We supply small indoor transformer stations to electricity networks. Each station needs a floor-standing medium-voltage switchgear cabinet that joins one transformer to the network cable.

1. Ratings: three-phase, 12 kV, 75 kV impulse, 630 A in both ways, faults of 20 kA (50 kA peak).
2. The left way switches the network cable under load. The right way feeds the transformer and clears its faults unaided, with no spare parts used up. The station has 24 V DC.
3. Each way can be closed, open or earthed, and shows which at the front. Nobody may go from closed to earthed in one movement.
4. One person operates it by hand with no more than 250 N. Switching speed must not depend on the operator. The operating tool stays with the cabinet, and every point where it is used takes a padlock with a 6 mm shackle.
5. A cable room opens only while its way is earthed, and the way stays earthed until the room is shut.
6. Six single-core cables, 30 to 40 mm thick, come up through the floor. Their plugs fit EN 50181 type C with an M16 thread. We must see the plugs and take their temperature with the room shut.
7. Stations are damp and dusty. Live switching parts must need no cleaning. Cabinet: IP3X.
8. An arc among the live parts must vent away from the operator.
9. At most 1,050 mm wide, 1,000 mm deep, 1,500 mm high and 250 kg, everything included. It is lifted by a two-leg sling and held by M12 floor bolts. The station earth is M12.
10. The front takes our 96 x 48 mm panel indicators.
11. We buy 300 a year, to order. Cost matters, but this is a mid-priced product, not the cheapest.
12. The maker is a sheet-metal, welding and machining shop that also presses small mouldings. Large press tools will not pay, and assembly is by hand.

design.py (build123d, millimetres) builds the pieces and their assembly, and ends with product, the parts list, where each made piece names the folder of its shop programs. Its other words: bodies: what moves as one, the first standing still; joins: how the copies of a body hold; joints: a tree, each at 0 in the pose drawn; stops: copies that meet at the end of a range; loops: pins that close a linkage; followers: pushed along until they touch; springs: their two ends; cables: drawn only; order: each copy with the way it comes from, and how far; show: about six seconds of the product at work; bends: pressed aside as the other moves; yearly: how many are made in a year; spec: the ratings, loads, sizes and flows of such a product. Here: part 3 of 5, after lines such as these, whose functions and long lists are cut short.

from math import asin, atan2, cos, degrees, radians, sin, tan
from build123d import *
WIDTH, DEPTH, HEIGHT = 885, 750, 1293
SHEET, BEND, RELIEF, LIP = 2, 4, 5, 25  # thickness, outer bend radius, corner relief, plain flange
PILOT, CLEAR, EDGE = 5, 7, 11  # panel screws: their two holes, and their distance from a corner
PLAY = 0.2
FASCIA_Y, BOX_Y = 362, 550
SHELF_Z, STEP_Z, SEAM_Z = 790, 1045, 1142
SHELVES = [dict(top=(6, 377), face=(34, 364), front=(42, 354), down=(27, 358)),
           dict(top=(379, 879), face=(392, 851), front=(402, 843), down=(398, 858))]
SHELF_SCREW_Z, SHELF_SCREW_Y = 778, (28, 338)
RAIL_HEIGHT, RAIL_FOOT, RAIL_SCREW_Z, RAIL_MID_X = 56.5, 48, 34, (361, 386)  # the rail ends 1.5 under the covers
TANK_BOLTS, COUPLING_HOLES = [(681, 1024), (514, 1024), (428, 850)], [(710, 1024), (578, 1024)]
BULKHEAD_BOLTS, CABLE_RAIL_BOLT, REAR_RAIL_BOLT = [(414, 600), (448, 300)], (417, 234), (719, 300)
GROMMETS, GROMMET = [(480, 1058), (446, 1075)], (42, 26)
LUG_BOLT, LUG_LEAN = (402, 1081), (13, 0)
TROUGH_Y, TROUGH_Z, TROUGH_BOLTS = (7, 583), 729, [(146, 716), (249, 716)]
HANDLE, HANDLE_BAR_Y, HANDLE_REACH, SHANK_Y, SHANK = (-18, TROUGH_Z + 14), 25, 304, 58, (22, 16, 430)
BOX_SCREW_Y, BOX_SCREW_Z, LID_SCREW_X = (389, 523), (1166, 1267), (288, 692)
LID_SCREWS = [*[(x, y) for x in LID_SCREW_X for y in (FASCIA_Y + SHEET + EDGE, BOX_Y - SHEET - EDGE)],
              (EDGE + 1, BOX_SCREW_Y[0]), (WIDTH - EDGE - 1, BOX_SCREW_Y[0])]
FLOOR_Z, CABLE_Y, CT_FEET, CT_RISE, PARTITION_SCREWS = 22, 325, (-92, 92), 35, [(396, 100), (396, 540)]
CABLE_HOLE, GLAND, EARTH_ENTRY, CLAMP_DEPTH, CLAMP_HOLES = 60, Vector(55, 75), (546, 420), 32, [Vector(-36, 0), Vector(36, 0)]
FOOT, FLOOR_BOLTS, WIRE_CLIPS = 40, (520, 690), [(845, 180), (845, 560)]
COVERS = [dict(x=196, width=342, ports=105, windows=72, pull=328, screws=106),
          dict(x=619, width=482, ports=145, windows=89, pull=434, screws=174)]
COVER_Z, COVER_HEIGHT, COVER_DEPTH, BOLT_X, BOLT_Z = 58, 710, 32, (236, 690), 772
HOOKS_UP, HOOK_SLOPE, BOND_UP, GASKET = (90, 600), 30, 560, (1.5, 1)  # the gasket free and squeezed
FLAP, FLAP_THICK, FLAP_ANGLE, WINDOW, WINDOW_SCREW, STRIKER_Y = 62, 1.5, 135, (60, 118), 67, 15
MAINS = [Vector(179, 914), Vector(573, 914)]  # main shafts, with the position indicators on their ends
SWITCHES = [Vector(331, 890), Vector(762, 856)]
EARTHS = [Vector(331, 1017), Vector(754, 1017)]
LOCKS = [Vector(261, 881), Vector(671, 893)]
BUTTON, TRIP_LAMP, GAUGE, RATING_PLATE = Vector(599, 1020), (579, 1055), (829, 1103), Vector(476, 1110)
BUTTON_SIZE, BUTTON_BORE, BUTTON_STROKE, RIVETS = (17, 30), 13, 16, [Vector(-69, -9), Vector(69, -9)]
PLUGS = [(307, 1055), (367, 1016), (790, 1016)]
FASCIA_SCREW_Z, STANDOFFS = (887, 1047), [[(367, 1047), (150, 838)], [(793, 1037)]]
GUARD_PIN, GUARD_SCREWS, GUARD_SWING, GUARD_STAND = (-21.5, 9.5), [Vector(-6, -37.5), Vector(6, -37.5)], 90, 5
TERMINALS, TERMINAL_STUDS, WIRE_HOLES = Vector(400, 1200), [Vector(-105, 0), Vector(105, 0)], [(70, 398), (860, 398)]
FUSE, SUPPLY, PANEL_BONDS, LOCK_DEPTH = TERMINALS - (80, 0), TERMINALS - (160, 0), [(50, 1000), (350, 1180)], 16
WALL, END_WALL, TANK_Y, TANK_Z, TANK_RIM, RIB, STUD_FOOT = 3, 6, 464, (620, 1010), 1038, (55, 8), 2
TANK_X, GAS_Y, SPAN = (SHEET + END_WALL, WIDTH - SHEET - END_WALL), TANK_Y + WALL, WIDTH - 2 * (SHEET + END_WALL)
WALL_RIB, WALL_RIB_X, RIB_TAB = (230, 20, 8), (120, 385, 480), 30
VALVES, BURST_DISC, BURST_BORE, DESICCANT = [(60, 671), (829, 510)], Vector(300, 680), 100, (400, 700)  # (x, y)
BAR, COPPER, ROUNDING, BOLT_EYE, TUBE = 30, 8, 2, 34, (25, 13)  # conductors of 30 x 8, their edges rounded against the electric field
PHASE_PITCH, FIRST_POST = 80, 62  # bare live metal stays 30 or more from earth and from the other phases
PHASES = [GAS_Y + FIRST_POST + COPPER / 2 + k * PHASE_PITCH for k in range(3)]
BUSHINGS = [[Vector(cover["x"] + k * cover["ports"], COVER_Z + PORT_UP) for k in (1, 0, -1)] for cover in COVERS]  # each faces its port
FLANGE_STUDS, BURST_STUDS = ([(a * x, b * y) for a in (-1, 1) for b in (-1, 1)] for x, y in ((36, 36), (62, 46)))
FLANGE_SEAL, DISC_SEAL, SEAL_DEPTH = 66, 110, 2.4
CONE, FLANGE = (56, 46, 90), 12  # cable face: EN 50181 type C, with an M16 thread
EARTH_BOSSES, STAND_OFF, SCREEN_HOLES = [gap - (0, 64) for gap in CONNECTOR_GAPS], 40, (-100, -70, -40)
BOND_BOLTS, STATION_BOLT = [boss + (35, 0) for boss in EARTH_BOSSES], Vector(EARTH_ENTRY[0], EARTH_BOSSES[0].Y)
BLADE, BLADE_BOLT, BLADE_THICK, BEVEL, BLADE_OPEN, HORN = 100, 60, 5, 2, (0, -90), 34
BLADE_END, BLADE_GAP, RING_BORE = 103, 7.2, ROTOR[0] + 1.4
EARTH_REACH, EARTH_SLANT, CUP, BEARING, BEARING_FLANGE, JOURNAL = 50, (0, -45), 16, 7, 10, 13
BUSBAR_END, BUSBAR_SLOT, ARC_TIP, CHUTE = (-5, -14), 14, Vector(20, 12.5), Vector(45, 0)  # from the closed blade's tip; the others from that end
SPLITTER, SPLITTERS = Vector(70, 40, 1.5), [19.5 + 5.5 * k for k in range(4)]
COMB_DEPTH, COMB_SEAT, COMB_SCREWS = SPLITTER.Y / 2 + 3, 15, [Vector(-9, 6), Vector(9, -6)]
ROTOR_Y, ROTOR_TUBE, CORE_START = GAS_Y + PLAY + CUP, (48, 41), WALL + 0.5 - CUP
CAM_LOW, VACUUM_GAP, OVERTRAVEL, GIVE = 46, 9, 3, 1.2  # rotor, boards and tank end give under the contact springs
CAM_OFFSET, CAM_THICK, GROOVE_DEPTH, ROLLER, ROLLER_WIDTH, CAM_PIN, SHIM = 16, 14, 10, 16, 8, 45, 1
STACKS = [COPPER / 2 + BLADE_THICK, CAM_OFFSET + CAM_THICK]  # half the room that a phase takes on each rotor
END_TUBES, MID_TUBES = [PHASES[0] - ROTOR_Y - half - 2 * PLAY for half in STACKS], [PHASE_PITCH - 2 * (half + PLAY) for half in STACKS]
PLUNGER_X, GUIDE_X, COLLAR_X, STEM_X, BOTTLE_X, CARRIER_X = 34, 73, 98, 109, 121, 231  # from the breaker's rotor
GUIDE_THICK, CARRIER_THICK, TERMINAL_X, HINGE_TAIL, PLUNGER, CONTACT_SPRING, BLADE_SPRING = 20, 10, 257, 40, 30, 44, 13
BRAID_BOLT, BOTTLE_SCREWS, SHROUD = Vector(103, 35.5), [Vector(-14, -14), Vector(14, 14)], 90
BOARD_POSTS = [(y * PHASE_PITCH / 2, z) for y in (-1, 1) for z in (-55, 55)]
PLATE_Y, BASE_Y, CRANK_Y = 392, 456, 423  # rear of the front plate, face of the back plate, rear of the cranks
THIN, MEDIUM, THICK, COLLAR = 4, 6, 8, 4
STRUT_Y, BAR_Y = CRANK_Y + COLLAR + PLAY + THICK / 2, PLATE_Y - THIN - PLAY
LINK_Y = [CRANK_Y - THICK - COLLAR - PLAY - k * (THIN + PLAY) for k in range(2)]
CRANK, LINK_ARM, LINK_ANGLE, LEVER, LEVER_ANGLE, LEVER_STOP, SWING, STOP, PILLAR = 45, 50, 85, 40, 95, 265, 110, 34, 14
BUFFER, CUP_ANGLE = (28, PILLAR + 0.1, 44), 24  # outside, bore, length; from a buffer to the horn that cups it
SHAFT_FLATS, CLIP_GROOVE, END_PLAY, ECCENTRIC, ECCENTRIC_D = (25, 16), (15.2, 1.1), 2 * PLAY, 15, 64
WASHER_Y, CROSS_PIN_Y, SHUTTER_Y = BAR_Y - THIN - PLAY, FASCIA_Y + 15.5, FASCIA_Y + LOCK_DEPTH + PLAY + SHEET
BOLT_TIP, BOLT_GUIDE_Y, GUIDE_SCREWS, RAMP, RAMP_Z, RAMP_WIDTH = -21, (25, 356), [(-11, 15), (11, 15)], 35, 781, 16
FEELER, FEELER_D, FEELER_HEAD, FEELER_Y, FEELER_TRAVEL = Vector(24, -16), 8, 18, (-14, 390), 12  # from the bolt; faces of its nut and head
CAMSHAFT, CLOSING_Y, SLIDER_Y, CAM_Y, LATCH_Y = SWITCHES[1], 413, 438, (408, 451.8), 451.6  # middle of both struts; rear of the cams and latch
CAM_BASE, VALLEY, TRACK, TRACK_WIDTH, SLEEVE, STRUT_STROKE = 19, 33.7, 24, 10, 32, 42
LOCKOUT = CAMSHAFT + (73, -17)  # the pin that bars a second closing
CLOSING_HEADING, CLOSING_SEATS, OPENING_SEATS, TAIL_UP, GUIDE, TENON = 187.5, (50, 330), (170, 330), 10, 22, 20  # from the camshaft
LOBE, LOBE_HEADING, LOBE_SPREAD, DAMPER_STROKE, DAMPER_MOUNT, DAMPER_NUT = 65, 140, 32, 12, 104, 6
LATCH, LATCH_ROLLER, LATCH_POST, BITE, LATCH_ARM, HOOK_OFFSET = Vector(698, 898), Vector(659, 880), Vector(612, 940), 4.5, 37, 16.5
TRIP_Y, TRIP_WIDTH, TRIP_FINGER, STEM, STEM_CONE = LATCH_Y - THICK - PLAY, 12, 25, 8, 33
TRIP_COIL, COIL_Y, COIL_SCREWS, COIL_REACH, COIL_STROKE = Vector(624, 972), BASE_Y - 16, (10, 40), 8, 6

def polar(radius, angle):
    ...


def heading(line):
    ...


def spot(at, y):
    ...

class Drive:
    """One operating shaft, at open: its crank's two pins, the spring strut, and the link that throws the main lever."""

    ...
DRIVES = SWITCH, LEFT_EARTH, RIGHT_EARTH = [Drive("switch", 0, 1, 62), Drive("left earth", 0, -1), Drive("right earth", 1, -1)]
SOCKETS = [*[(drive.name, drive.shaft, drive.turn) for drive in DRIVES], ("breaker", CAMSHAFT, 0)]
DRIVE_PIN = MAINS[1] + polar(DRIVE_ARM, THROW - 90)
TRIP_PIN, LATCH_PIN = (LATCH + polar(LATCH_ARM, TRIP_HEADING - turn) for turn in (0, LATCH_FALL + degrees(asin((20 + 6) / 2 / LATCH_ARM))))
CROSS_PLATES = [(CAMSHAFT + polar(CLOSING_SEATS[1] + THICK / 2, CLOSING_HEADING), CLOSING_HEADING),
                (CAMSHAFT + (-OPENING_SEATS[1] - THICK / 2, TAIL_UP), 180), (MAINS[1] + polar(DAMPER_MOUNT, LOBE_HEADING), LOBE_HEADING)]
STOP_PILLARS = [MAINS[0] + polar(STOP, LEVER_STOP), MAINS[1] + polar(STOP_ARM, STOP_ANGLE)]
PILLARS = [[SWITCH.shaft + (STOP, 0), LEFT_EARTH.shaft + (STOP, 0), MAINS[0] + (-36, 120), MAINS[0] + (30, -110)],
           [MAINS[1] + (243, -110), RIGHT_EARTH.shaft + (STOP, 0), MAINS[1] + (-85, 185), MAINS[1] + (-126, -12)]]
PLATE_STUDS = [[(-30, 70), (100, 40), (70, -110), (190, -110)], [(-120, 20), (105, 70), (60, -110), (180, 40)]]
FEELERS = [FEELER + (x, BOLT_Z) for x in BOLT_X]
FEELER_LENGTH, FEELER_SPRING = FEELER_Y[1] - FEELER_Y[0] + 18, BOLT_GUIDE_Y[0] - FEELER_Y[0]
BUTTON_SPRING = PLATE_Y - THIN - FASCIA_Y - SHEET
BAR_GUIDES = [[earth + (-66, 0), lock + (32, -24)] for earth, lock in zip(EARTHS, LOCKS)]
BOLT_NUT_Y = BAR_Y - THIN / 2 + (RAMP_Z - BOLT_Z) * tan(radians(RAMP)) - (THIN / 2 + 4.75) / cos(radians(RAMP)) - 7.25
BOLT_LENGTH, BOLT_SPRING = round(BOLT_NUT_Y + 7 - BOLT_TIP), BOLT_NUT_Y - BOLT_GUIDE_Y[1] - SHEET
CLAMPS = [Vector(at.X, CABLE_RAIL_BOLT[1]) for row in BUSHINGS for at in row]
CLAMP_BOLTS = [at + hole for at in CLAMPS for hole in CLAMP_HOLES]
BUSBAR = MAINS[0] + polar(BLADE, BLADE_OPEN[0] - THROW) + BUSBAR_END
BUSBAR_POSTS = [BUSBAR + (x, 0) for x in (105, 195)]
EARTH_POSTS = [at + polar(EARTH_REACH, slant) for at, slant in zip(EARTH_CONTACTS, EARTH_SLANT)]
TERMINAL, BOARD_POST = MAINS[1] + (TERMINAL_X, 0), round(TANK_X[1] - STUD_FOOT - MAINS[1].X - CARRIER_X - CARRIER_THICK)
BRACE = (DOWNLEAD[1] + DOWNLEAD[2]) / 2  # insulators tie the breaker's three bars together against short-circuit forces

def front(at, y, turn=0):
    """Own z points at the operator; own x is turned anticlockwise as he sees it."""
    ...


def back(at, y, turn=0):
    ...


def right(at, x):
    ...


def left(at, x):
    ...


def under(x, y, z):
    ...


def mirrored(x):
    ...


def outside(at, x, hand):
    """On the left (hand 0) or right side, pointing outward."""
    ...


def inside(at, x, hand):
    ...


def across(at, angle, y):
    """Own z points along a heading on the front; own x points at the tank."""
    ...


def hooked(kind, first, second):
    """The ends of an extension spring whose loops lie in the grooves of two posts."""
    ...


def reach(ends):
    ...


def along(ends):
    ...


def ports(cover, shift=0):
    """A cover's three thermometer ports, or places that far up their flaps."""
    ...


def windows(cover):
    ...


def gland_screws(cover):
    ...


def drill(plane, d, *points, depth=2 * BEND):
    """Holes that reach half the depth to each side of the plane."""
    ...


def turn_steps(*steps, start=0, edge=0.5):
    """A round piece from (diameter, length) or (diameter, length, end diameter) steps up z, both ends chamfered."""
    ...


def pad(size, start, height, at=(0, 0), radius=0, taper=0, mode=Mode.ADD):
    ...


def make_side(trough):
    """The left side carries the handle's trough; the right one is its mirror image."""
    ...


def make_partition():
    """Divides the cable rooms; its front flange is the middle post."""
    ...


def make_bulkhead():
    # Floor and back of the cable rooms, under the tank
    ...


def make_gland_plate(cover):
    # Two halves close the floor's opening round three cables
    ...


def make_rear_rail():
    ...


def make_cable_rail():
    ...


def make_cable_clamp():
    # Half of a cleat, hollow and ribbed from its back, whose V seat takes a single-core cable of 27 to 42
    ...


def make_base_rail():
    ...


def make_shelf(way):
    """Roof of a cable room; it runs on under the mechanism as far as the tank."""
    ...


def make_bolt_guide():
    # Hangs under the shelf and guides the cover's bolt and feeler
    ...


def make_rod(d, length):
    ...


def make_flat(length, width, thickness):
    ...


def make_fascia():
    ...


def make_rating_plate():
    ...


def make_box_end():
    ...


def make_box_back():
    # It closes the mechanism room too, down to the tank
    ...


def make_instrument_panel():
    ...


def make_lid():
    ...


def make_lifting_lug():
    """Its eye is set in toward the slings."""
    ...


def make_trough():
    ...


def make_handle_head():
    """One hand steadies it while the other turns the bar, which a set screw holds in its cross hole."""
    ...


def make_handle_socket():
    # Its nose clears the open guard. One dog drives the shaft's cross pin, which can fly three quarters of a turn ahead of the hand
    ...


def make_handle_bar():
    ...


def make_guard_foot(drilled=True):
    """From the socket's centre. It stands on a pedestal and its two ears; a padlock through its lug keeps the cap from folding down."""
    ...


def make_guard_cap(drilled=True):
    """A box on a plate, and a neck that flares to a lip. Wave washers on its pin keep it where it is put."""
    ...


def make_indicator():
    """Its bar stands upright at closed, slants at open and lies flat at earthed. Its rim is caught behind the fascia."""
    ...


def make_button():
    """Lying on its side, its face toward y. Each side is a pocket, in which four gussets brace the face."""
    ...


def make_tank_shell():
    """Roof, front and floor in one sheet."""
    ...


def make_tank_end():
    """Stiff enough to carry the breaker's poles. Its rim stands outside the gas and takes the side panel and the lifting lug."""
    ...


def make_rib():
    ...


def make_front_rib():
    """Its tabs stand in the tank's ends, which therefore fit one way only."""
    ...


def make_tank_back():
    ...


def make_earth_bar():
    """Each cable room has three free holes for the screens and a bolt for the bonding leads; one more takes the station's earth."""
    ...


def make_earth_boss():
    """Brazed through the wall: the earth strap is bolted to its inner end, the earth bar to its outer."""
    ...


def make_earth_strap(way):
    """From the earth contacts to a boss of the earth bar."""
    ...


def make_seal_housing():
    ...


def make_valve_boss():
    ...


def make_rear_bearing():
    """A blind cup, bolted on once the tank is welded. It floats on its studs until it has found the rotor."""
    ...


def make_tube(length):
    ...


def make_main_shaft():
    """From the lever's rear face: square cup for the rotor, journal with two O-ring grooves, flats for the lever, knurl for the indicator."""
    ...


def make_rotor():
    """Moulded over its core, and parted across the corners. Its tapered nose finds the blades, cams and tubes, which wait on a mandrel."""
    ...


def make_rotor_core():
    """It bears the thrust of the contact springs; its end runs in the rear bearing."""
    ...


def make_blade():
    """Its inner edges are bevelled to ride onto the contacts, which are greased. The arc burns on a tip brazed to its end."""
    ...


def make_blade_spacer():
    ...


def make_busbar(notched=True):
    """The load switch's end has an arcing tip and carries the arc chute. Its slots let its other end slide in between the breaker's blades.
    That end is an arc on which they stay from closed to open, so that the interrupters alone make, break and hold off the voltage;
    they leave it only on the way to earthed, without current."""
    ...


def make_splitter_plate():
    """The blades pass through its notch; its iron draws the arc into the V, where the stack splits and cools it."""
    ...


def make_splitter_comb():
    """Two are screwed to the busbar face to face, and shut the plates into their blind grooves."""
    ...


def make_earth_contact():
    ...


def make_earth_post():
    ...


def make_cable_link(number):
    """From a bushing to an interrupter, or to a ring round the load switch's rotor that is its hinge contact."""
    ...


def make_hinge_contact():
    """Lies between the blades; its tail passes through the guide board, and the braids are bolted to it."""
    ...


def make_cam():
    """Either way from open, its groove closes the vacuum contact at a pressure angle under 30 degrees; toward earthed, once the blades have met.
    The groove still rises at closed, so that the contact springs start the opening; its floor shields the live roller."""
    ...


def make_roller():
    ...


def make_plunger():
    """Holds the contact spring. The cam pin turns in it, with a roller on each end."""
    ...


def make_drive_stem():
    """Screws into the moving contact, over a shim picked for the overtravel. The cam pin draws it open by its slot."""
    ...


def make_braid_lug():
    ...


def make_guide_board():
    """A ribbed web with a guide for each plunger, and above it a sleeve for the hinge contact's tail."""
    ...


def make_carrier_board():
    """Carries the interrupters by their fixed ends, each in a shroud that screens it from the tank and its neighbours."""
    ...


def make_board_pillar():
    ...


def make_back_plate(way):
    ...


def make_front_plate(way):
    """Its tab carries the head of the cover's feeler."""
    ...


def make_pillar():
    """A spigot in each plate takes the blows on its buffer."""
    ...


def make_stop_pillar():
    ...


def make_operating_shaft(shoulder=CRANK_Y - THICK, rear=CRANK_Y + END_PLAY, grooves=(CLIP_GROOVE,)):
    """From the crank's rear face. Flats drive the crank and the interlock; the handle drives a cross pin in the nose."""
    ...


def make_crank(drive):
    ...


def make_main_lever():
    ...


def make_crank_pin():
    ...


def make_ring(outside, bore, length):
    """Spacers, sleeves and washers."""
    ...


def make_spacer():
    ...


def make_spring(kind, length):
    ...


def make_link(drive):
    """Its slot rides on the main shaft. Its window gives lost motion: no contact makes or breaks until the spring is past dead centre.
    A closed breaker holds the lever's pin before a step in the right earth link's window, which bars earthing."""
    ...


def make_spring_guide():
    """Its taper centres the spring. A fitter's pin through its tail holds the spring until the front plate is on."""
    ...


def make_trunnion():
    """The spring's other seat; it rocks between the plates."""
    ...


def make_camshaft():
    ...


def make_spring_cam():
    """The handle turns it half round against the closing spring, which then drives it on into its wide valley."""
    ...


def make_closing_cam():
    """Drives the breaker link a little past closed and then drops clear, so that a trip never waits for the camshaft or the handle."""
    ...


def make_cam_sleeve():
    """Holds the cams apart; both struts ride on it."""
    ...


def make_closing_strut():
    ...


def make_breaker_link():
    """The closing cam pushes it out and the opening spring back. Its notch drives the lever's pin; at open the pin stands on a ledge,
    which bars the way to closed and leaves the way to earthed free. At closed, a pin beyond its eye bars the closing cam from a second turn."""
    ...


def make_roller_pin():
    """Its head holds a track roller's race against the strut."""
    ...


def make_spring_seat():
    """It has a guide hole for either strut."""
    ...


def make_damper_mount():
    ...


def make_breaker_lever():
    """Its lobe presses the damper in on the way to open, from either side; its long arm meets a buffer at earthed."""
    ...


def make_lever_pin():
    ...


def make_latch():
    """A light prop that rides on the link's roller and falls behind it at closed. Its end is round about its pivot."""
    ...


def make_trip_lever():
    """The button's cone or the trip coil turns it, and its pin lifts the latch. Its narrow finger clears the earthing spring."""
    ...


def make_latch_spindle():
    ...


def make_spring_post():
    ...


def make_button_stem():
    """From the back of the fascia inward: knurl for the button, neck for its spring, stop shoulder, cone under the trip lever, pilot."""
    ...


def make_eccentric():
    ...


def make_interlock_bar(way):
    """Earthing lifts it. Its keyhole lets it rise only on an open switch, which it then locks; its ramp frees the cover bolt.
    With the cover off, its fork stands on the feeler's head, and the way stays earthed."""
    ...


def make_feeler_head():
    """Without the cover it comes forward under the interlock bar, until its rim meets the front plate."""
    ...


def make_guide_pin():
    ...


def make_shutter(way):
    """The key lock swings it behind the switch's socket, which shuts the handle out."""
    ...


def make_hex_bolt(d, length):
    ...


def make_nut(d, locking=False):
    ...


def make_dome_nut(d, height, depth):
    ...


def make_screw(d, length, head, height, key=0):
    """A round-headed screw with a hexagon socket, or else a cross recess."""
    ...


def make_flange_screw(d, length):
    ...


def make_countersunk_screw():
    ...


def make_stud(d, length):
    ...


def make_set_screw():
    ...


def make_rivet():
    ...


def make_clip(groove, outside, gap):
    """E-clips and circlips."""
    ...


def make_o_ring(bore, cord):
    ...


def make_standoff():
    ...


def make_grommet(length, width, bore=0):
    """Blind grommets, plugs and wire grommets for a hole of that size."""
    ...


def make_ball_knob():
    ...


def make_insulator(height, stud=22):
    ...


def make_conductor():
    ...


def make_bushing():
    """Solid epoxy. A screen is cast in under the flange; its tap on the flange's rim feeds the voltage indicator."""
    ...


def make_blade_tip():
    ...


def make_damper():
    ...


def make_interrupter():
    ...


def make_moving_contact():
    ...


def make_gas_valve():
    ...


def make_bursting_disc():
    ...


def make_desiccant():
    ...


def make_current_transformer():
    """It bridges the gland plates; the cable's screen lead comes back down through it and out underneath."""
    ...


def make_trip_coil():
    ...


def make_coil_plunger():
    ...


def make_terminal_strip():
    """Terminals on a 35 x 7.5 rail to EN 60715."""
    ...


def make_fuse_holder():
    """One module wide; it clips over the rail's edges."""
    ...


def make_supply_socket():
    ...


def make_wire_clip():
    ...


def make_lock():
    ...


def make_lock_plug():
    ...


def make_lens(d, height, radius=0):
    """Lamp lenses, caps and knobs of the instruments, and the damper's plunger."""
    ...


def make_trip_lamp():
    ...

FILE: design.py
def make_gauge():
    with BuildPart() as gauge:
        turn_steps((10, 12), (56, 20), (56, 6, 57.4), (56, SHEET), (63, 1), (63, 3, 57), start=-40, edge=0)
        drill(Plane.XY.offset(4), 50, (0, 0), depth=10)
    return gauge.part


def make_gauge_dial():
    with BuildPart() as dial:
        turn_steps((50, 1), edge=0)
        with Locations((0, 0, 1)), PolarLocations(21, 11, -45, 270, endpoint=True):
            Box(5, 0.8, 0.6, mode=Mode.SUBTRACT)
    return dial.part

def make_gauge_hand():
    with BuildPart() as hand:
        turn_steps((7, 2), edge=0)
        pad((1.6, 30), 1, 1, (0, 6))
    return hand.part


# Places that several copies share
MIDDLE, BREAKER_X = WIDTH / 2, MAINS[1].X
RIBS = [front((MIDDLE, TANK_Z[1]), PHASES[1]), back((MIDDLE, TANK_Z[0]), PHASES[1] - RIB[1]), *[Pos(MIDDLE, DEPTH, TANK_Z[0] + up) for up in (110, 218)]]
CONES, DISC = [front(at, TANK_Y) for row in BUSHINGS for at in row], under(BURST_DISC.X, BURST_DISC.Y, TANK_Z[0])
STUDS = [*[(front(main + at, TANK_Y), TANK_Y - BASE_Y) for main, studs in zip(MAINS, PLATE_STUDS) for at in studs],  # each with its grip
         *[(DISC * Pos(at), 10) for at in BURST_STUDS], (Pos(*DESICCANT, TANK_Z[0] + WALL), STUD_FOOT + 2),
         *[(cone * Pos(at), FLANGE) for cone in CONES for at in FLANGE_STUDS]]
REAR_BEARINGS = [back(main, DEPTH) for main in MAINS]
REAR_STUDS, EARTH_BAR_Y = [place * Pos(at) for place in REAR_BEARINGS for at in FLANGE_STUDS], TANK_Y - STAND_OFF
EARTH_JOINTS = [*[back(at, GAS_Y + STUD_FOOT + THIN) for at in EARTH_BOSSES], *[front(at, EARTH_BAR_Y - MEDIUM) for at in (*EARTH_BOSSES, STATION_BOLT)]]
PHASE_JOINTS = [*[back(row[k], y + COPPER / 2) for k, y in enumerate(PHASES) for row in BUSHINGS], *[back(at, PHASES[2] + COPPER / 2) for at in EARTH_POSTS]]
BAR_JOINTS = [*[back(TERMINAL, y + COPPER / 2) for y in PHASES], front(BRACE, PHASES[0] - COPPER / 2)]
GLANDS = [[Pos(cover["x"], CABLE_Y, FLOOR_Z) * Rot(0, 0, turn) for turn in (0, 180)] for cover in COVERS]
SIDE_BOLTS = [*[(at, SHEET + END_WALL) for at in TANK_BOLTS], (CABLE_RAIL_BOLT, 3 * SHEET),
              *[(at, 2 * SHEET) for at in (*BULKHEAD_BOLTS, REAR_RAIL_BOLT)]]
BLADES = [front(main, y, turn) for main, turn in zip(MAINS, BLADE_OPEN) for y in PHASES]
FLIP, ACROSS, OUTER_BLADE = Rot(180, 0, 0), Rot(0, 90, 0), Pos(BLADE_BOLT, 0, STACKS[0])
BLADE_FACES = [place * side * Pos(0, 0, COPPER / 2) for place in BLADES for side in (Rot(), FLIP)]

COMBS = [front(BUSBAR + CHUTE, y) * Rot(0, turn, 0) * Pos(0, 0, -COMB_DEPTH) for y in PHASES for turn in (0, 180)]
POLES = [Vector(y, MAINS[1].Y) for y in PHASES]
POSTS = [POLES[1] + at for at in BOARD_POSTS]
CRANK_PINS = [*[front(main + polar(LEVER, LEVER_ANGLE), CRANK_Y - THICK) for main in MAINS],
              *[place for drive in DRIVES for place in (front(drive.link_pin, CRANK_Y - THICK), back(drive.spring_pin, CRANK_Y))]]
BUFFERS = [*PILLARS[0][:2], *STOP_PILLARS, PILLARS[1][1]]
PILLAR_HEADS = [front(at, PLATE_Y - THIN) for way in PILLARS for at in way]
TRACKS = [front(CAMSHAFT + polar(VALLEY, CLOSING_HEADING), CLOSING_Y - THICK / 2),
          *[back(at, SLIDER_Y + THICK / 2) for at in (CAMSHAFT - (CAM_BASE + TRACK / 2, 0), LATCH_ROLLER)]]
CLOSING_SPRING = [Vector(spot(CAMSHAFT + polar(seat, CLOSING_HEADING), CLOSING_Y)) for seat in CLOSING_SEATS]
OPENING_SPRING = [Vector(spot(CAMSHAFT + (-seat, TAIL_UP), SLIDER_Y)) for seat in OPENING_SEATS]
LATCH_SPRING = hooked("latch", spot(LATCH_PIN, LATCH_Y - THICK - HOOK_OFFSET), spot(LATCH_POST, BASE_Y - HOOK_OFFSET))
DAMPER = across(MAINS[1] + polar(LOBE, LOBE_HEADING), LOBE_HEADING, CRANK_Y - THICK / 2)
HUNG = [(front((cover["x"], COVER_Z), -COVER_DEPTH), cover) for cover in COVERS]
PANES = [place * Pos(at) for place, cover in HUNG for at in windows(cover)]
PIVOTS = [place * Pos(at) * Rot(0, 0, FLAP_ANGLE) for place, cover in HUNG for at in ports(cover, -FLAP / 2)]
SHUTTERS = [front(lock, SHUTTER_Y, heading(shaft - lock) + 90) for lock, shaft in zip(LOCKS, SWITCHES)]
GUARDS = [front(shaft, FASCIA_Y) for _, shaft, _ in SOCKETS]
BONDS = [*[place * Pos(0, BOND_UP, -SHEET) * FLIP for place, _ in HUNG], *[back(at, FASCIA_Y + SHEET) for at in PANEL_BONDS]]
PANEL_STUDS = [*[(place, STUD_FOOT) for place in BONDS], *[(front(TERMINALS + at, BOX_Y - SHEET), STUD_FOOT + 1) for at in TERMINAL_STUDS]]
COVER_TOP = COVER_Z + COVER_HEIGHT
PANEL_SCREWS = {
    "transformers": [Pos(at.X, CABLE_Y + foot, FLOOR_Z + 5) for at in BUSHINGS[1] for foot in CT_FEET],
    "glands": [place * Pos(*at, SHEET) for halves, cover in zip(GLANDS, COVERS) for place in halves for at in gland_screws(cover)],
    "partition": [front(at, TANK_Y - SHEET) for at in PARTITION_SCREWS],
    "base rail": [front((x, RAIL_SCREW_Z), -WALL) for x in mirrored(EDGE) + RAIL_MID_X],
    "shelf faces": [front((x, SHELF_SCREW_Z), -SHEET) for shelf in SHELVES for x in shelf["front"]],
    "shelf tops": [Pos(x, y, SHELF_Z) for shelf in SHELVES for x in shelf["down"] for y in SHELF_SCREW_Y],
    "box ends": [under(x, y, SEAM_Z - SHEET) for x in mirrored(EDGE + 1) for y in BOX_SCREW_Y],
    "box back": [back((x, z), BOX_Y) for x in mirrored(EDGE) for z in BOX_SCREW_Z],
    "fascia": [front((x, z), FASCIA_Y) for x in mirrored(EDGE) for z in FASCIA_SCREW_Z],
    "instrument panel": [front((x, z), FASCIA_Y) for x in mirrored(EDGE) for z in BOX_SCREW_Z],
    "lid": [Pos(x, y, HEIGHT) for x, y in LID_SCREWS],
    **{name: [Pos(cover["x"] + way * cover["screws"], STRIKER_Y - COVER_DEPTH, COVER_TOP) for way in (-1, 1)]
       for name, cover in zip(("Left cover", "Right cover"), COVERS)}}

if __name__ == "__main__":
    def at_each(places, piece):
        return [place * piece for place in places]

    nut, washer_m16, wire_grommet = make_nut(8, True), make_ring(30, 17, 3), make_grommet(20, 20, 14)
    lock_nut, shaft_clip, small_screw = make_nut(6, True), make_clip(CLIP_GROOVE[0], 19.6, 2), make_screw(5, 10, 9.5, 2.75, 3)
    assembly = Compound(children=[
        Location() * make_tank_shell(),  # Tank shell-1
        *at_each([Pos(x, 0, 0) for x in (SHEET, TANK_X[1])], make_tank_end()),  # Tank end
        front((0, 0), DEPTH) * make_tank_back(),  # Tank back-1
        *at_each(RIBS, make_rib()),  # Rib
        under(MIDDLE, TANK_Y - RIB[0] / 2, SHELF_Z - SHEET) * make_front_rib(),  # Front rib-1
        *at_each([right((GAS_Y + WALL_RIB[1] / 2, TANK_Z[1] - 8 - WALL_RIB[0] / 2), x) * Rot(0, 0, 90) for x in WALL_RIB_X], make_flat(*WALL_RIB)),  # Wall rib
        *at_each([front(main, TANK_Y) for main in MAINS], make_seal_housing()),  # Seal housing
        *at_each(REAR_BEARINGS, make_rear_bearing()),  # Rear bearing
        *at_each([Pos(*at, TANK_Z[1]) for at in VALVES], make_valve_boss()),  # Valve boss
        *at_each([Pos(*at, TANK_Z[1] + 15) for at in VALVES], make_gas_valve()),  # Gas valve
        *at_each([place for place, _ in STUDS] + REAR_STUDS, make_stud(8, 20)),  # Stud M8
        *at_each([place * Pos(0, 0, grip) for place, grip in STUDS], nut),  # Nut M8
        *at_each([back(at, GAS_Y) for at in BUSBAR_POSTS] + [left(at, TANK_X[1]) for at in POSTS], make_stud(10, 15)),  # Stud M10
        *at_each([back(at, GAS_Y) for at in EARTH_POSTS], make_stud(12, 20)),  # Stud M12
        *at_each([front(at, TANK_Y) for at in EARTH_BOSSES], make_earth_boss()),  # Earth boss
        front((0, 0), EARTH_BAR_Y) * make_earth_bar(),  # Earth bar-1
        front(EARTH_POSTS[0], GAS_Y + STUD_FOOT + THIN) * make_earth_strap(0),  # Left earth strap-1
        front(EARTH_POSTS[1], GAS_Y + STUD_FOOT + THIN) * make_earth_strap(1),  # Right earth strap-1
        *at_each(PHASE_JOINTS + EARTH_JOINTS, make_ring(29, 13, 3)),  # Spring washer M12
        *at_each([place * Pos(0, 0, 3) for place in EARTH_JOINTS[:4]], make_hex_bolt(12, 20)),  # Earth bolt
        back(STATION_BOLT, EARTH_BAR_Y) * make_hex_bolt(12, 30),  # Station bolt-1
        EARTH_JOINTS[4] * Pos(0, 0, 3) * make_nut(12),  # Nut M12-1
        *at_each([back(at, EARTH_BAR_Y) for at in BOND_BOLTS], make_hex_bolt(8, 25)),  # Bond bolt
        *at_each(CONES, make_bushing()),  # Bushing
        *at_each(CONES, make_conductor()),  # Conductor
        *at_each([place * Pos(0, 0, SEAL_DEPTH / 2) for place in CONES + REAR_BEARINGS], make_o_ring(FLANGE_SEAL, 3)),  # Flange seal
        DISC * Pos(0, 0, SEAL_DEPTH / 2) * make_o_ring(DISC_SEAL, 3),  # Disc seal-1
        DISC * make_bursting_disc(),  # Bursting disc-1
        Pos(*DESICCANT, TANK_Z[0] + WALL + STUD_FOOT) * make_desiccant(),  # Desiccant-1

        *at_each([front(main, CRANK_Y) for main in MAINS], make_main_shaft()),  # Main shaft
        *at_each([front(main, CRANK_Y + y) for main in MAINS for y in (13.7, 25.1)], make_o_ring(20, 2.5)),  # Shaft seal
        *at_each([back(main, ROTOR_Y, 45) for main in MAINS], make_rotor()),  # Rotor
        *at_each([back(main, ROTOR_Y + CORE_START) for main in MAINS], make_rotor_core()),  # Rotor core
        *at_each([front(MAINS[0], PHASES[1]) * side * Pos(0, 0, PHASE_PITCH + STACKS[0] + PLAY) for side in (Rot(), FLIP)], make_ring(*ROTOR_TUBE, END_TUBES[0])),  # Switch end tube
        *at_each([front(MAINS[1], PHASES[1]) * side * Pos(0, 0, PHASE_PITCH + STACKS[1] + PLAY) for side in (Rot(), FLIP)], make_ring(*ROTOR_TUBE, END_TUBES[1])),  # Breaker end tube
        *at_each([back(MAINS[0], y + STACKS[0] + PLAY) for y in PHASES[:2]], make_ring(*ROTOR_TUBE, MID_TUBES[0])),  # Switch mid tube
        *at_each([back(MAINS[1], y + STACKS[1] + PLAY) for y in PHASES[:2]], make_ring(*ROTOR_TUBE, MID_TUBES[1])),  # Breaker mid tube
        *at_each(BLADE_FACES, make_blade()),  # Blade
        *at_each(BLADE_FACES, make_blade_tip()),  # Blade tip
        *at_each([place * Pos(BLADE_BOLT, 0, -BLADE_GAP / 2) for place in BLADES], make_blade_spacer()),  # Blade spacer
        *at_each([place * FLIP * OUTER_BLADE for place in BLADES], make_hex_bolt(6, 40)),  # Blade bolt
        *at_each([place * OUTER_BLADE for place in BLADES], make_spring("blade", BLADE_SPRING)),  # Blade spring
        *at_each([place * OUTER_BLADE * Pos(0, 0, BLADE_SPRING) for place in BLADES], make_ring(12, 6.4, 1.6)),  # Washer M6
        *at_each([place * OUTER_BLADE * Pos(0, 0, BLADE_SPRING + 1.6) for place in BLADES], lock_nut),  # Lock nut
        *at_each([front(BUSBAR, y) for y in PHASES], make_busbar()),  # Busbar
        *at_each([front(BUSBAR + ARC_TIP, y + COPPER / 2) for y in PHASES], make_flat(18, 5, COPPER)),  # Arcing tip
        *at_each(COMBS, make_splitter_comb()),  # Splitter comb
        *at_each([Pos(spot(BUSBAR + CHUTE + (0, up), y)) for y in PHASES for up in SPLITTERS], make_splitter_plate()),  # Splitter plate
        *at_each([place * Pos(at.X, at.Y, COMB_SEAT) * FLIP for place in COMBS for at in COMB_SCREWS], small_screw),  # Screw M5
        *at_each([back(at, GAS_Y + STUD_FOOT) for at in BUSBAR_POSTS], make_insulator(FIRST_POST - STUD_FOOT)),  # Wall insulator
        *at_each([back(at, y + COPPER / 2) for posts in (BUSBAR_POSTS, [BRACE]) for y in PHASES[:2] for at in posts], make_insulator(PHASE_PITCH - COPPER)),  # Phase insulator
        *at_each([back(at, PHASES[2] + COPPER / 2) for at in BUSBAR_POSTS] + [inside(LUG_BOLT, TANK_X[0], hand) for hand in (0, 1)], make_nut(10, True)),  # Nut M10
        back(BRACE, PHASES[2] + COPPER / 2) * make_nut(10, True),  # Nut M10-5
        *at_each([back(at, GAS_Y + STUD_FOOT + THIN) for at in EARTH_POSTS], make_earth_post()),  # Earth post
        *at_each([front(at, y, slant) for y in PHASES for at, slant in zip(EARTH_POSTS, EARTH_SLANT)], make_earth_contact()),  # Earth contact
        *at_each([back(at, y + COPPER / 2) for y in PHASES[:2] for at in EARTH_POSTS], make_tube(PHASE_PITCH - COPPER)),  # Earth tube
        front(BUSHINGS[0][0], PHASES[0]) * make_cable_link(0),  # Front switch bar-1
        front(BUSHINGS[0][1], PHASES[1]) * make_cable_link(1),  # Middle switch bar-1
        front(BUSHINGS[0][2], PHASES[2]) * make_cable_link(2),  # Rear switch bar-1
        front(BUSHINGS[1][0], PHASES[0]) * make_cable_link(3),  # Front breaker bar-1
        front(BUSHINGS[1][1], PHASES[1]) * make_cable_link(4),  # Middle breaker bar-1
        front(BUSHINGS[1][2], PHASES[2]) * make_cable_link(5),  # Rear breaker bar-1
        *at_each([back(row[k], y - COPPER / 2) for row in BUSHINGS for k in (1, 2) for y in PHASES[:k]], make_tube(PHASE_PITCH)),  # Phase tube
        *at_each([place * Pos(0, 0, 3) for place in PHASE_JOINTS[:2]], make_hex_bolt(12, 30)),  # Front phase bolt
        *at_each([place * Pos(0, 0, 3) for place in PHASE_JOINTS[2:4]], make_hex_bolt(12, 110)),  # Middle phase bolt
        *at_each([place * Pos(0, 0, 3) for place in PHASE_JOINTS[4:]], make_hex_bolt(12, 200)),  # Rear phase bolt

        *at_each([left(at, TANK_X[1] - STUD_FOOT) for at in POSTS], make_insulator(BOARD_POST, 30)),  # Board insulator
        right(POLES[1], BREAKER_X + CARRIER_X + CARRIER_THICK) * FLIP * make_carrier_board(),  # Carrier board-1
        right(POLES[1], BREAKER_X + GUIDE_X) * make_guide_board(),  # Guide board-1
        *at_each([right(at, BREAKER_X + GUIDE_X + GUIDE_THICK) for at in POSTS], make_board_pillar()),  # Board pillar

        *at_each([left(at, BREAKER_X + GUIDE_X) for at in POSTS], make_hex_bolt(10, 40)),  # Board bolt
        *at_each([right(at, BREAKER_X + BOTTLE_X) for at in POLES], make_interrupter()),  # Interrupter
        *at_each([right(at, BREAKER_X + STEM_X) for at in POLES], make_moving_contact()),  # Moving contact
        *at_each([right(pole + at, BREAKER_X + CARRIER_X + CARRIER_THICK) for pole in POLES for at in BOTTLE_SCREWS], make_hex_bolt(5, 20)),  # Interrupter screw
        *at_each(BAR_JOINTS, make_ring(23, 10.5, 2.5)),  # Spring washer M10
        *at_each([place * Pos(0, 0, 2.5) for place in BAR_JOINTS], make_hex_bolt(10, 20)),  # Terminal bolt
        *at_each([right(at, BREAKER_X + STEM_X - THIN) for at in POLES], make_braid_lug()),  # Braid lug
        *at_each([left(at, BREAKER_X + STEM_X - THIN) for at in POLES], make_ring(16, 10.2, SHIM)),  # Shim
        *at_each([right(at, BREAKER_X + PLUNGER_X) for at in POLES], make_drive_stem()),  # Drive stem
        *at_each([right(at, BREAKER_X + PLUNGER_X) for at in POLES], make_plunger()),  # Plunger
        *at_each([left(at, BREAKER_X + COLLAR_X) for at in POLES], make_spring("contact", CONTACT_SPRING)),  # Contact spring
        *at_each([front(MAINS[1] + (CAM_LOW, 0), y + CAM_PIN / 2) for y in PHASES], make_rod(8, CAM_PIN)),  # Cam pin
        *at_each([back(MAINS[1] + (CAM_LOW, 0), y) * side * Pos(0, 0, -CAM_OFFSET - ROLLER_WIDTH) for side in (Rot(), FLIP) for y in PHASES], make_roller()),  # Roller
        *at_each([back(MAINS[1], y) * side * Pos(0, 0, -STACKS[1]) for side in (Rot(), FLIP) for y in PHASES], make_cam()),  # Cam
        *at_each([front(MAINS[1], y) for y in PHASES], make_hinge_contact()),  # Hinge contact
        *at_each([front(MAINS[1] + BRAID_BOLT, y - COPPER / 2) for y in PHASES], make_hex_bolt(8, 25)),  # Braid bolt

        front(MAINS[0], BASE_Y + MEDIUM) * make_back_plate(0),  # Left back plate-1
        front(MAINS[1], BASE_Y + MEDIUM) * make_back_plate(1),  # Right back plate-1
        front(MAINS[0], PLATE_Y) * make_front_plate(0),  # Left front plate-1
        front(MAINS[1], PLATE_Y) * make_front_plate(1),  # Right front plate-1
        *at_each([front(at, BASE_Y) for way in PILLARS for at in way], make_pillar()),  # Pillar
        *at_each([place * Pos(0, 0, 1.6) for place in PILLAR_HEADS], make_hex_bolt(8, 16)),  # Pillar screw
        *at_each([front(at, BASE_Y) for at in STOP_PILLARS], make_stop_pillar()),  # Stop pillar
        *at_each([front(at, BASE_Y) for at in BUFFERS], make_ring(*BUFFER)),  # Buffer
        front(MAINS[0], CRANK_Y) * make_main_lever(),  # Main lever-1
        *at_each([front(drive.shaft, CRANK_Y, drive.turn) for drive in DRIVES], make_operating_shaft()),  # Operating shaft
        *at_each([front(shaft, WASHER_Y) for _, shaft, _ in SOCKETS] + [back(CAMSHAFT, CAM_Y[1])], washer_m16),  # Washer M16
        *at_each([front(shaft, CROSS_PIN_Y, turn) * ACROSS * Pos(0, 0, -7) for _, shaft, turn in SOCKETS], make_rod(6, 20)),  # Cross pin
        *at_each([back(drive.shaft, CRANK_Y + END_PLAY) for drive in DRIVES], shaft_clip),  # Shaft clip
        *at_each([front(main, CRANK_Y - THICK - END_PLAY) for main in MAINS], shaft_clip),  # Shaft clip
        front(SWITCH.shaft, CRANK_Y) * make_crank(SWITCH),  # Switch crank-1
        *at_each([back(at, CRANK_Y - THICK, SWING) for at in EARTHS], make_crank(Drive("earth", 0, 1))),  # Crank
        *at_each(CRANK_PINS, make_crank_pin()),  # Crank pin
        *at_each([place * Pos(0, 0, COLLAR + THICK + 3 * PLAY) for place in CRANK_PINS], make_clip(8, 16, 6.8)),  # Pin clip
        front(SWITCH.link_pin, SWITCH.link_y, heading(SWITCH.link)) * make_link(SWITCH),  # Switch link-1
        front(LEFT_EARTH.link_pin, LEFT_EARTH.link_y, heading(LEFT_EARTH.link)) * make_link(LEFT_EARTH),  # Left earth link-1
        front(RIGHT_EARTH.link_pin, RIGHT_EARTH.link_y, heading(RIGHT_EARTH.link)) * make_link(RIGHT_EARTH),  # Right earth link-1
        *at_each([front(drive.link_pin, LINK_Y[drive.side > 0]) for drive in DRIVES] + [front(LATCH, BASE_Y - PLAY)], make_spacer()),  # Spacer
        *at_each([outside(LUG_BOLT, 0, hand) for hand in (0, 1)], make_spacer()),  # Spacer
        *at_each([front(drive.spring_pin, STRUT_Y, heading(drive.strut)) for drive in DRIVES], make_spring_guide()),  # Spring guide
        *at_each([front(drive.anchor, STRUT_Y, heading(drive.strut)) for drive in DRIVES], make_trunnion()),  # Trunnion
        along(SWITCH.seats) * make_spring("drive", reach(SWITCH.seats)),  # Drive spring-1
        *at_each([along(drive.seats) for drive in DRIVES[1:]], make_spring("drive", reach(LEFT_EARTH.seats))),  # Earthing spring

        front(CAMSHAFT, CRANK_Y) * make_camshaft(),  # Camshaft-1
        front(CAMSHAFT, PLATE_Y) * make_ring(28, 25, THIN),  # Front bush-1
        front(CAMSHAFT, BASE_Y + MEDIUM) * make_ring(18, 16, MEDIUM + 1),  # Rear bush-1
        front(CAMSHAFT, CAM_Y[0], CLOSING_HEADING) * make_spring_cam(),  # Spring cam-1
        front(CAMSHAFT, CAM_Y[1], 180) * make_closing_cam(),  # Closing cam-1
        back(CAMSHAFT, CAM_Y[0]) * make_cam_sleeve(),  # Cam sleeve-1
        front(CAMSHAFT, CLOSING_Y, CLOSING_HEADING) * make_closing_strut(),  # Closing strut-1
        back(CAMSHAFT, SLIDER_Y, 180) * make_breaker_link(),  # Breaker link-1
        *at_each([*TRACKS, back(LOCKOUT, SLIDER_Y + THICK / 2)], make_roller_pin()),  # Roller pin
        *at_each(TRACKS, make_ring(12, 8, TRACK_WIDTH)),  # Roller race
        *at_each([place * Pos(0, 0, PLAY / 2) for place in TRACKS], make_ring(TRACK, 12.05, TRACK_WIDTH - PLAY)),  # Track roller
        along(CLOSING_SPRING) * make_spring("closing", reach(CLOSING_SPRING)),  # Closing spring-1
        along(OPENING_SPRING) * make_spring("opening", reach(OPENING_SPRING)),  # Opening spring-1
        *at_each([across(*place, PLATE_Y) for place in CROSS_PLATES[:2]], make_spring_seat()),  # Spring seat
        front(MAINS[1], CRANK_Y) * make_breaker_lever(),  # Breaker lever-1
        back(DRIVE_PIN, CRANK_Y) * make_lever_pin(),  # Lever pin-1
        across(*CROSS_PLATES[2], PLATE_Y) * make_damper_mount(),  # Damper mount-1
        DAMPER * make_damper(),  # Damper-1
        DAMPER * Pos(0, 0, 38) * FLIP * make_lens(14, 38, 6.9),  # Damper plunger-1
        *at_each([DAMPER * Pos(0, 0, DAMPER_MOUNT - LOBE) * side * Pos(0, 0, THICK / 2) for side in (Rot(), FLIP)], make_nut(20)),  # Damper nut
        front(LATCH, LATCH_Y) * make_latch(),  # Latch-1
        front(LATCH, TRIP_Y) * make_trip_lever(),  # Trip lever-1
        back(TRIP_PIN, TRIP_Y - THIN) * make_rod(6, 12),  # Trip pin-1
        front(LATCH, BASE_Y) * make_latch_spindle(),  # Latch spindle-1
        *at_each([front(LATCH_PIN, LATCH_Y - THICK), front(LATCH_POST, BASE_Y)], make_spring_post()),  # Spring post
        along(LATCH_SPRING) * make_spring("latch", reach(LATCH_SPRING)),  # Latch spring-1
        back(BUTTON, FASCIA_Y + SHEET) * make_button_stem(),  # Button stem-1
        front(BUTTON, FASCIA_Y + SHEET) * Location(Plane.YZ) * make_button(),  # Button-1
        front(BUTTON, PLATE_Y - THIN) * make_spring("button", BUTTON_SPRING),  # Button spring-1
        across(TRIP_COIL, 0, COIL_Y) * make_trip_coil(),  # Trip coil-1
        across(TRIP_COIL, 0, COIL_Y) * make_coil_plunger(),  # Coil plunger-1
        *at_each([back(TRIP_COIL - (x, 0), BASE_Y + MEDIUM) for x in COIL_SCREWS], make_countersunk_screw()),  # Coil screw
        *at_each([front(at, BAR_Y) for at in EARTHS], make_eccentric()),  # Eccentric
        front(EARTHS[0], BAR_Y) * make_interlock_bar(0),  # Left interlock bar-1
        front(EARTHS[1], BAR_Y) * make_interlock_bar(1),  # Right interlock bar-1
        *at_each([front(at, PLATE_Y - THIN) for way in BAR_GUIDES for at in way], make_guide_pin()),  # Guide pin
        *at_each([front(at, PLATE_Y - THIN) for way in STANDOFFS for at in way], make_standoff()),  # Standoff

        Location() * make_side(True),  # Left side-1
        Pos(WIDTH, 0, 0) * make_side(False),  # Right side-1
        Location() * make_bulkhead(),  # Bulkhead-1
        Location() * make_partition(),  # Partition-1
        Location() * make_base_rail(),  # Base rail-1
        back((MIDDLE, REAR_RAIL_BOLT[1] + 20), DEPTH - SHEET) * make_rear_rail(),  # Rear rail-1
        front((MIDDLE, CABLE_RAIL_BOLT[1] - 20), CABLE_Y + CLAMP_DEPTH) * make_cable_rail(),  # Cable rail-1
        *at_each([outside(at, 0, hand) for hand in (0, 1) for at, _ in SIDE_BOLTS] + [left(at, -SHEET) for at in TROUGH_BOLTS], make_screw(8, 20, 14, 4.4, 5)),  # Side screw
        *at_each([inside(*bolt, hand) for hand in (0, 1) for bolt in SIDE_BOLTS] + [right(at, SHEET) for at in TROUGH_BOLTS], nut),  # Nut M8
        *at_each([front(at, CABLE_Y) * side * Pos(0, 0, -CLAMP_DEPTH) for side in (Rot(), FLIP) for at in CLAMPS], make_cable_clamp()),  # Cable clamp
        *at_each([place * Pos(0, 0, BEARING_FLANGE) for place in REAR_STUDS] + [front(at, CABLE_Y - CLAMP_DEPTH) for at in CLAMP_BOLTS] + PILLAR_HEADS, make_ring(16, 8.4, 1.6)),  # Washer M8
        *at_each([front(at, CABLE_Y - CLAMP_DEPTH - 1.6) for at in CLAMP_BOLTS], make_hex_bolt(8, 100)),  # Clamp bolt
        *at_each([back(MAINS[1] + BRAID_BOLT, y + COPPER / 2) for y in PHASES], nut),  # Nut M8
        *at_each([front(at, EARTH_BAR_Y - MEDIUM) for at in BOND_BOLTS], nut),  # Nut M8
        *at_each([place * Pos(0, 0, BEARING_FLANGE + 1.6) for place in REAR_STUDS], nut),  # Nut M8
        *at_each([back(at, CABLE_Y + CLAMP_DEPTH + SHEET) for at in CLAMP_BOLTS], nut),  # Nut M8
        *at_each(GLANDS[0], make_gland_plate(COVERS[0])),  # Gland plate
        *at_each(GLANDS[1], make_gland_plate(COVERS[1])),  # Wide gland plate
        *at_each([Pos(at.X, CABLE_Y, FLOOR_Z + SHEET) for row in BUSHINGS for at in row], make_grommet(CABLE_HOLE, CABLE_HOLE, 25)),  # Cable grommet
        *at_each([front(at, TANK_Y) for at in WIRE_CLIPS], make_wire_clip()),  # Wire clip
        *at_each([Pos(at.X, CABLE_Y, FLOOR_Z) for at in BUSHINGS[1]], make_current_transformer()),  # Current transformer
        *at_each([place for places in PANEL_SCREWS.values() for place in places], make_flange_screw(6.3, 13)),  # Panel screw

        *at_each([outside(at, 0, hand) for hand in (0, 1) for at in GROMMETS], make_grommet(*GROMMET)),  # Side grommet

        *at_each([outside(LUG_BOLT, -THIN, hand) * Rot(0, 0, LUG_LEAN[hand]) for hand in (0, 1)], make_lifting_lug()),  # Lifting lug
        *at_each([outside(LUG_BOLT, -THIN - THICK, hand) for hand in (0, 1)], make_ring(20, 10.5, 2)),  # Washer M10
        *at_each([outside(LUG_BOLT, -THIN - THICK - 2, hand) for hand in (0, 1)], make_hex_bolt(10, 35)),  # Lug bolt
        Location() * make_shelf(0),  # Left shelf-1
        Location() * make_shelf(1),  # Right shelf-1
        front((COVERS[0]["x"], SHELF_Z - 24), -SHEET) * make_flat(COVERS[0]["width"] - 6, 4, 3),  # Left shelf strip-1
        front((COVERS[1]["x"], SHELF_Z - 24), -SHEET) * make_flat(COVERS[1]["width"] - 6, 4, 3),  # Right shelf strip-1
        *at_each([Pos(*at, SHELF_Z) for at in WIRE_HOLES] + [Pos(*EARTH_ENTRY, FLOOR_Z)], wire_grommet),  # Wire grommet
        *at_each([Pos(x, y, SHELF_Z - SHEET) for x in BOLT_X for y in BOLT_GUIDE_Y], make_bolt_guide()),  # Bolt guide
        *at_each([Pos(x, y, SHELF_Z) * Pos(at) for x in BOLT_X for y in BOLT_GUIDE_Y for at in GUIDE_SCREWS], make_screw(4.8, 9.5, 9.1, 4)),  # Guide screw
        *at_each([back((x, BOLT_Z), BOLT_TIP) for x in BOLT_X], make_rod(6, BOLT_LENGTH)),  # Cover bolt
        *at_each([back((x, BOLT_Z), BOLT_NUT_Y) for x in BOLT_X], make_dome_nut(6, 12, 8)),  # Dome nut
        *at_each([front((x, BOLT_Z), BOLT_NUT_Y) for x in BOLT_X], make_spring("bolt", BOLT_SPRING)),  # Bolt spring
        *at_each([back(at, FEELER_Y[0] - 8) for at in FEELERS], make_rod(FEELER_D, FEELER_LENGTH)),  # Feeler
        *at_each([front(at, FEELER_Y[0]) for at in FEELERS], make_dome_nut(FEELER_D, 16, 9.6)),  # Feeler nut
        *at_each([back(at, FEELER_Y[0]) for at in FEELERS], make_spring("feeler", FEELER_SPRING)),  # Feeler spring
        *at_each([back(at, FEELER_Y[1]) for at in FEELERS], make_feeler_head()),  # Feeler head
        Location() * make_trough(),  # Trough-1
        front(HANDLE, HANDLE_BAR_Y) * make_handle_head(),  # Handle head-1
        back(HANDLE, SHANK_Y) * make_ring(*SHANK),  # Handle shank-1
        back(HANDLE, SHANK_Y + SHANK[2]) * make_handle_socket(),  # Handle socket-1
        under(*spot(HANDLE, HANDLE_BAR_Y)) * make_handle_bar(),  # Handle bar-1
        front(HANDLE, HANDLE_BAR_Y - 17) * make_set_screw(),  # Set screw-1
        Pos(HANDLE[0], HANDLE_BAR_Y, HANDLE[1] - HANDLE_REACH) * make_ball_knob(),  # Ball knob-1

        Pos(0, FASCIA_Y + SHEET, 0) * make_fascia(),  # Fascia-1
        *at_each([front(at, FASCIA_Y) for way in STANDOFFS for at in way], make_flange_screw(6, 12)),  # Fascia screw
        front(RATING_PLATE, FASCIA_Y) * make_rating_plate(),  # Rating plate-1
        *at_each([front(RATING_PLATE + at, FASCIA_Y - 0.5) for at in RIVETS], make_rivet()),  # Rivet
        *at_each([front(main, FASCIA_Y + 3) for main in MAINS], make_indicator()),  # Indicator
        *at_each(GUARDS, make_guard_foot()),  # Guard foot
        *at_each(GUARDS, make_guard_cap()),  # Guard cap
        *at_each([place * Pos(-17.5, *GUARD_PIN) * ACROSS for place in GUARDS], make_rod(3, 35)),  # Guard pin
        *at_each([place * Pos(x, *GUARD_PIN) * ACROSS for place in GUARDS for x in (-12.55, 12.05)], make_ring(7, 3.2, 0.5)),  # Wave washer
        *at_each([place * Pos(at.X, at.Y, -SHEET) * FLIP for place in GUARDS for at in GUARD_SCREWS], make_screw(2.9, 9.5, 5.5, 2.4)),  # Guard screw
        *at_each([front(at, FASCIA_Y) for at in PLUGS], make_grommet(20, 20)),  # Blanking plug
        *at_each([front(at, FASCIA_Y) for at in LOCKS], make_lock()),  # Lock
        *at_each([place * Pos(0, 0, SHUTTER_Y - FASCIA_Y) for place in SHUTTERS], make_lock_plug()),  # Lock plug
        *at_each([back(at, FASCIA_Y + SHEET) for at in LOCKS] + [front(SUPPLY, BOX_Y - SHEET)], make_nut(19)),  # Panel nut
        SHUTTERS[0] * make_shutter(0),  # Left shutter-1
        SHUTTERS[1] * make_shutter(1),  # Right shutter-1
        *at_each([back(at, SHUTTER_Y) for at in LOCKS], small_screw),  # Screw M5
        front(TRIP_LAMP, FASCIA_Y) * make_trip_lamp(),  # Trip lamp-1
        front(GAUGE, FASCIA_Y) * make_gauge(),  # Gauge-1
        front(GAUGE, FASCIA_Y + 1) * make_gauge_dial(),  # Gauge dial-1
        front(GAUGE, FASCIA_Y) * make_gauge_hand(),  # Gauge hand-1

        *at_each([outside(((FASCIA_Y + BOX_Y) / 2, SEAM_Z), 0, hand) for hand in (0, 1)], make_box_end()),  # Box end
        Pos(0, BOX_Y - SHEET, 0) * make_box_back(),  # Box back-1
        Pos(0, 0, HEIGHT - SHEET) * make_lid(),  # Lid-1
        Pos(0, FASCIA_Y + SHEET, 0) * make_instrument_panel(),  # Instrument panel-1
        front(TERMINALS, BOX_Y - SHEET - STUD_FOOT) * make_terminal_strip(),  # Terminal strip-1
        front(FUSE, BOX_Y - SHEET - STUD_FOOT) * make_fuse_holder(),  # Fuse holder-1
        back(SUPPLY, BOX_Y) * make_supply_socket(),  # Supply socket-1
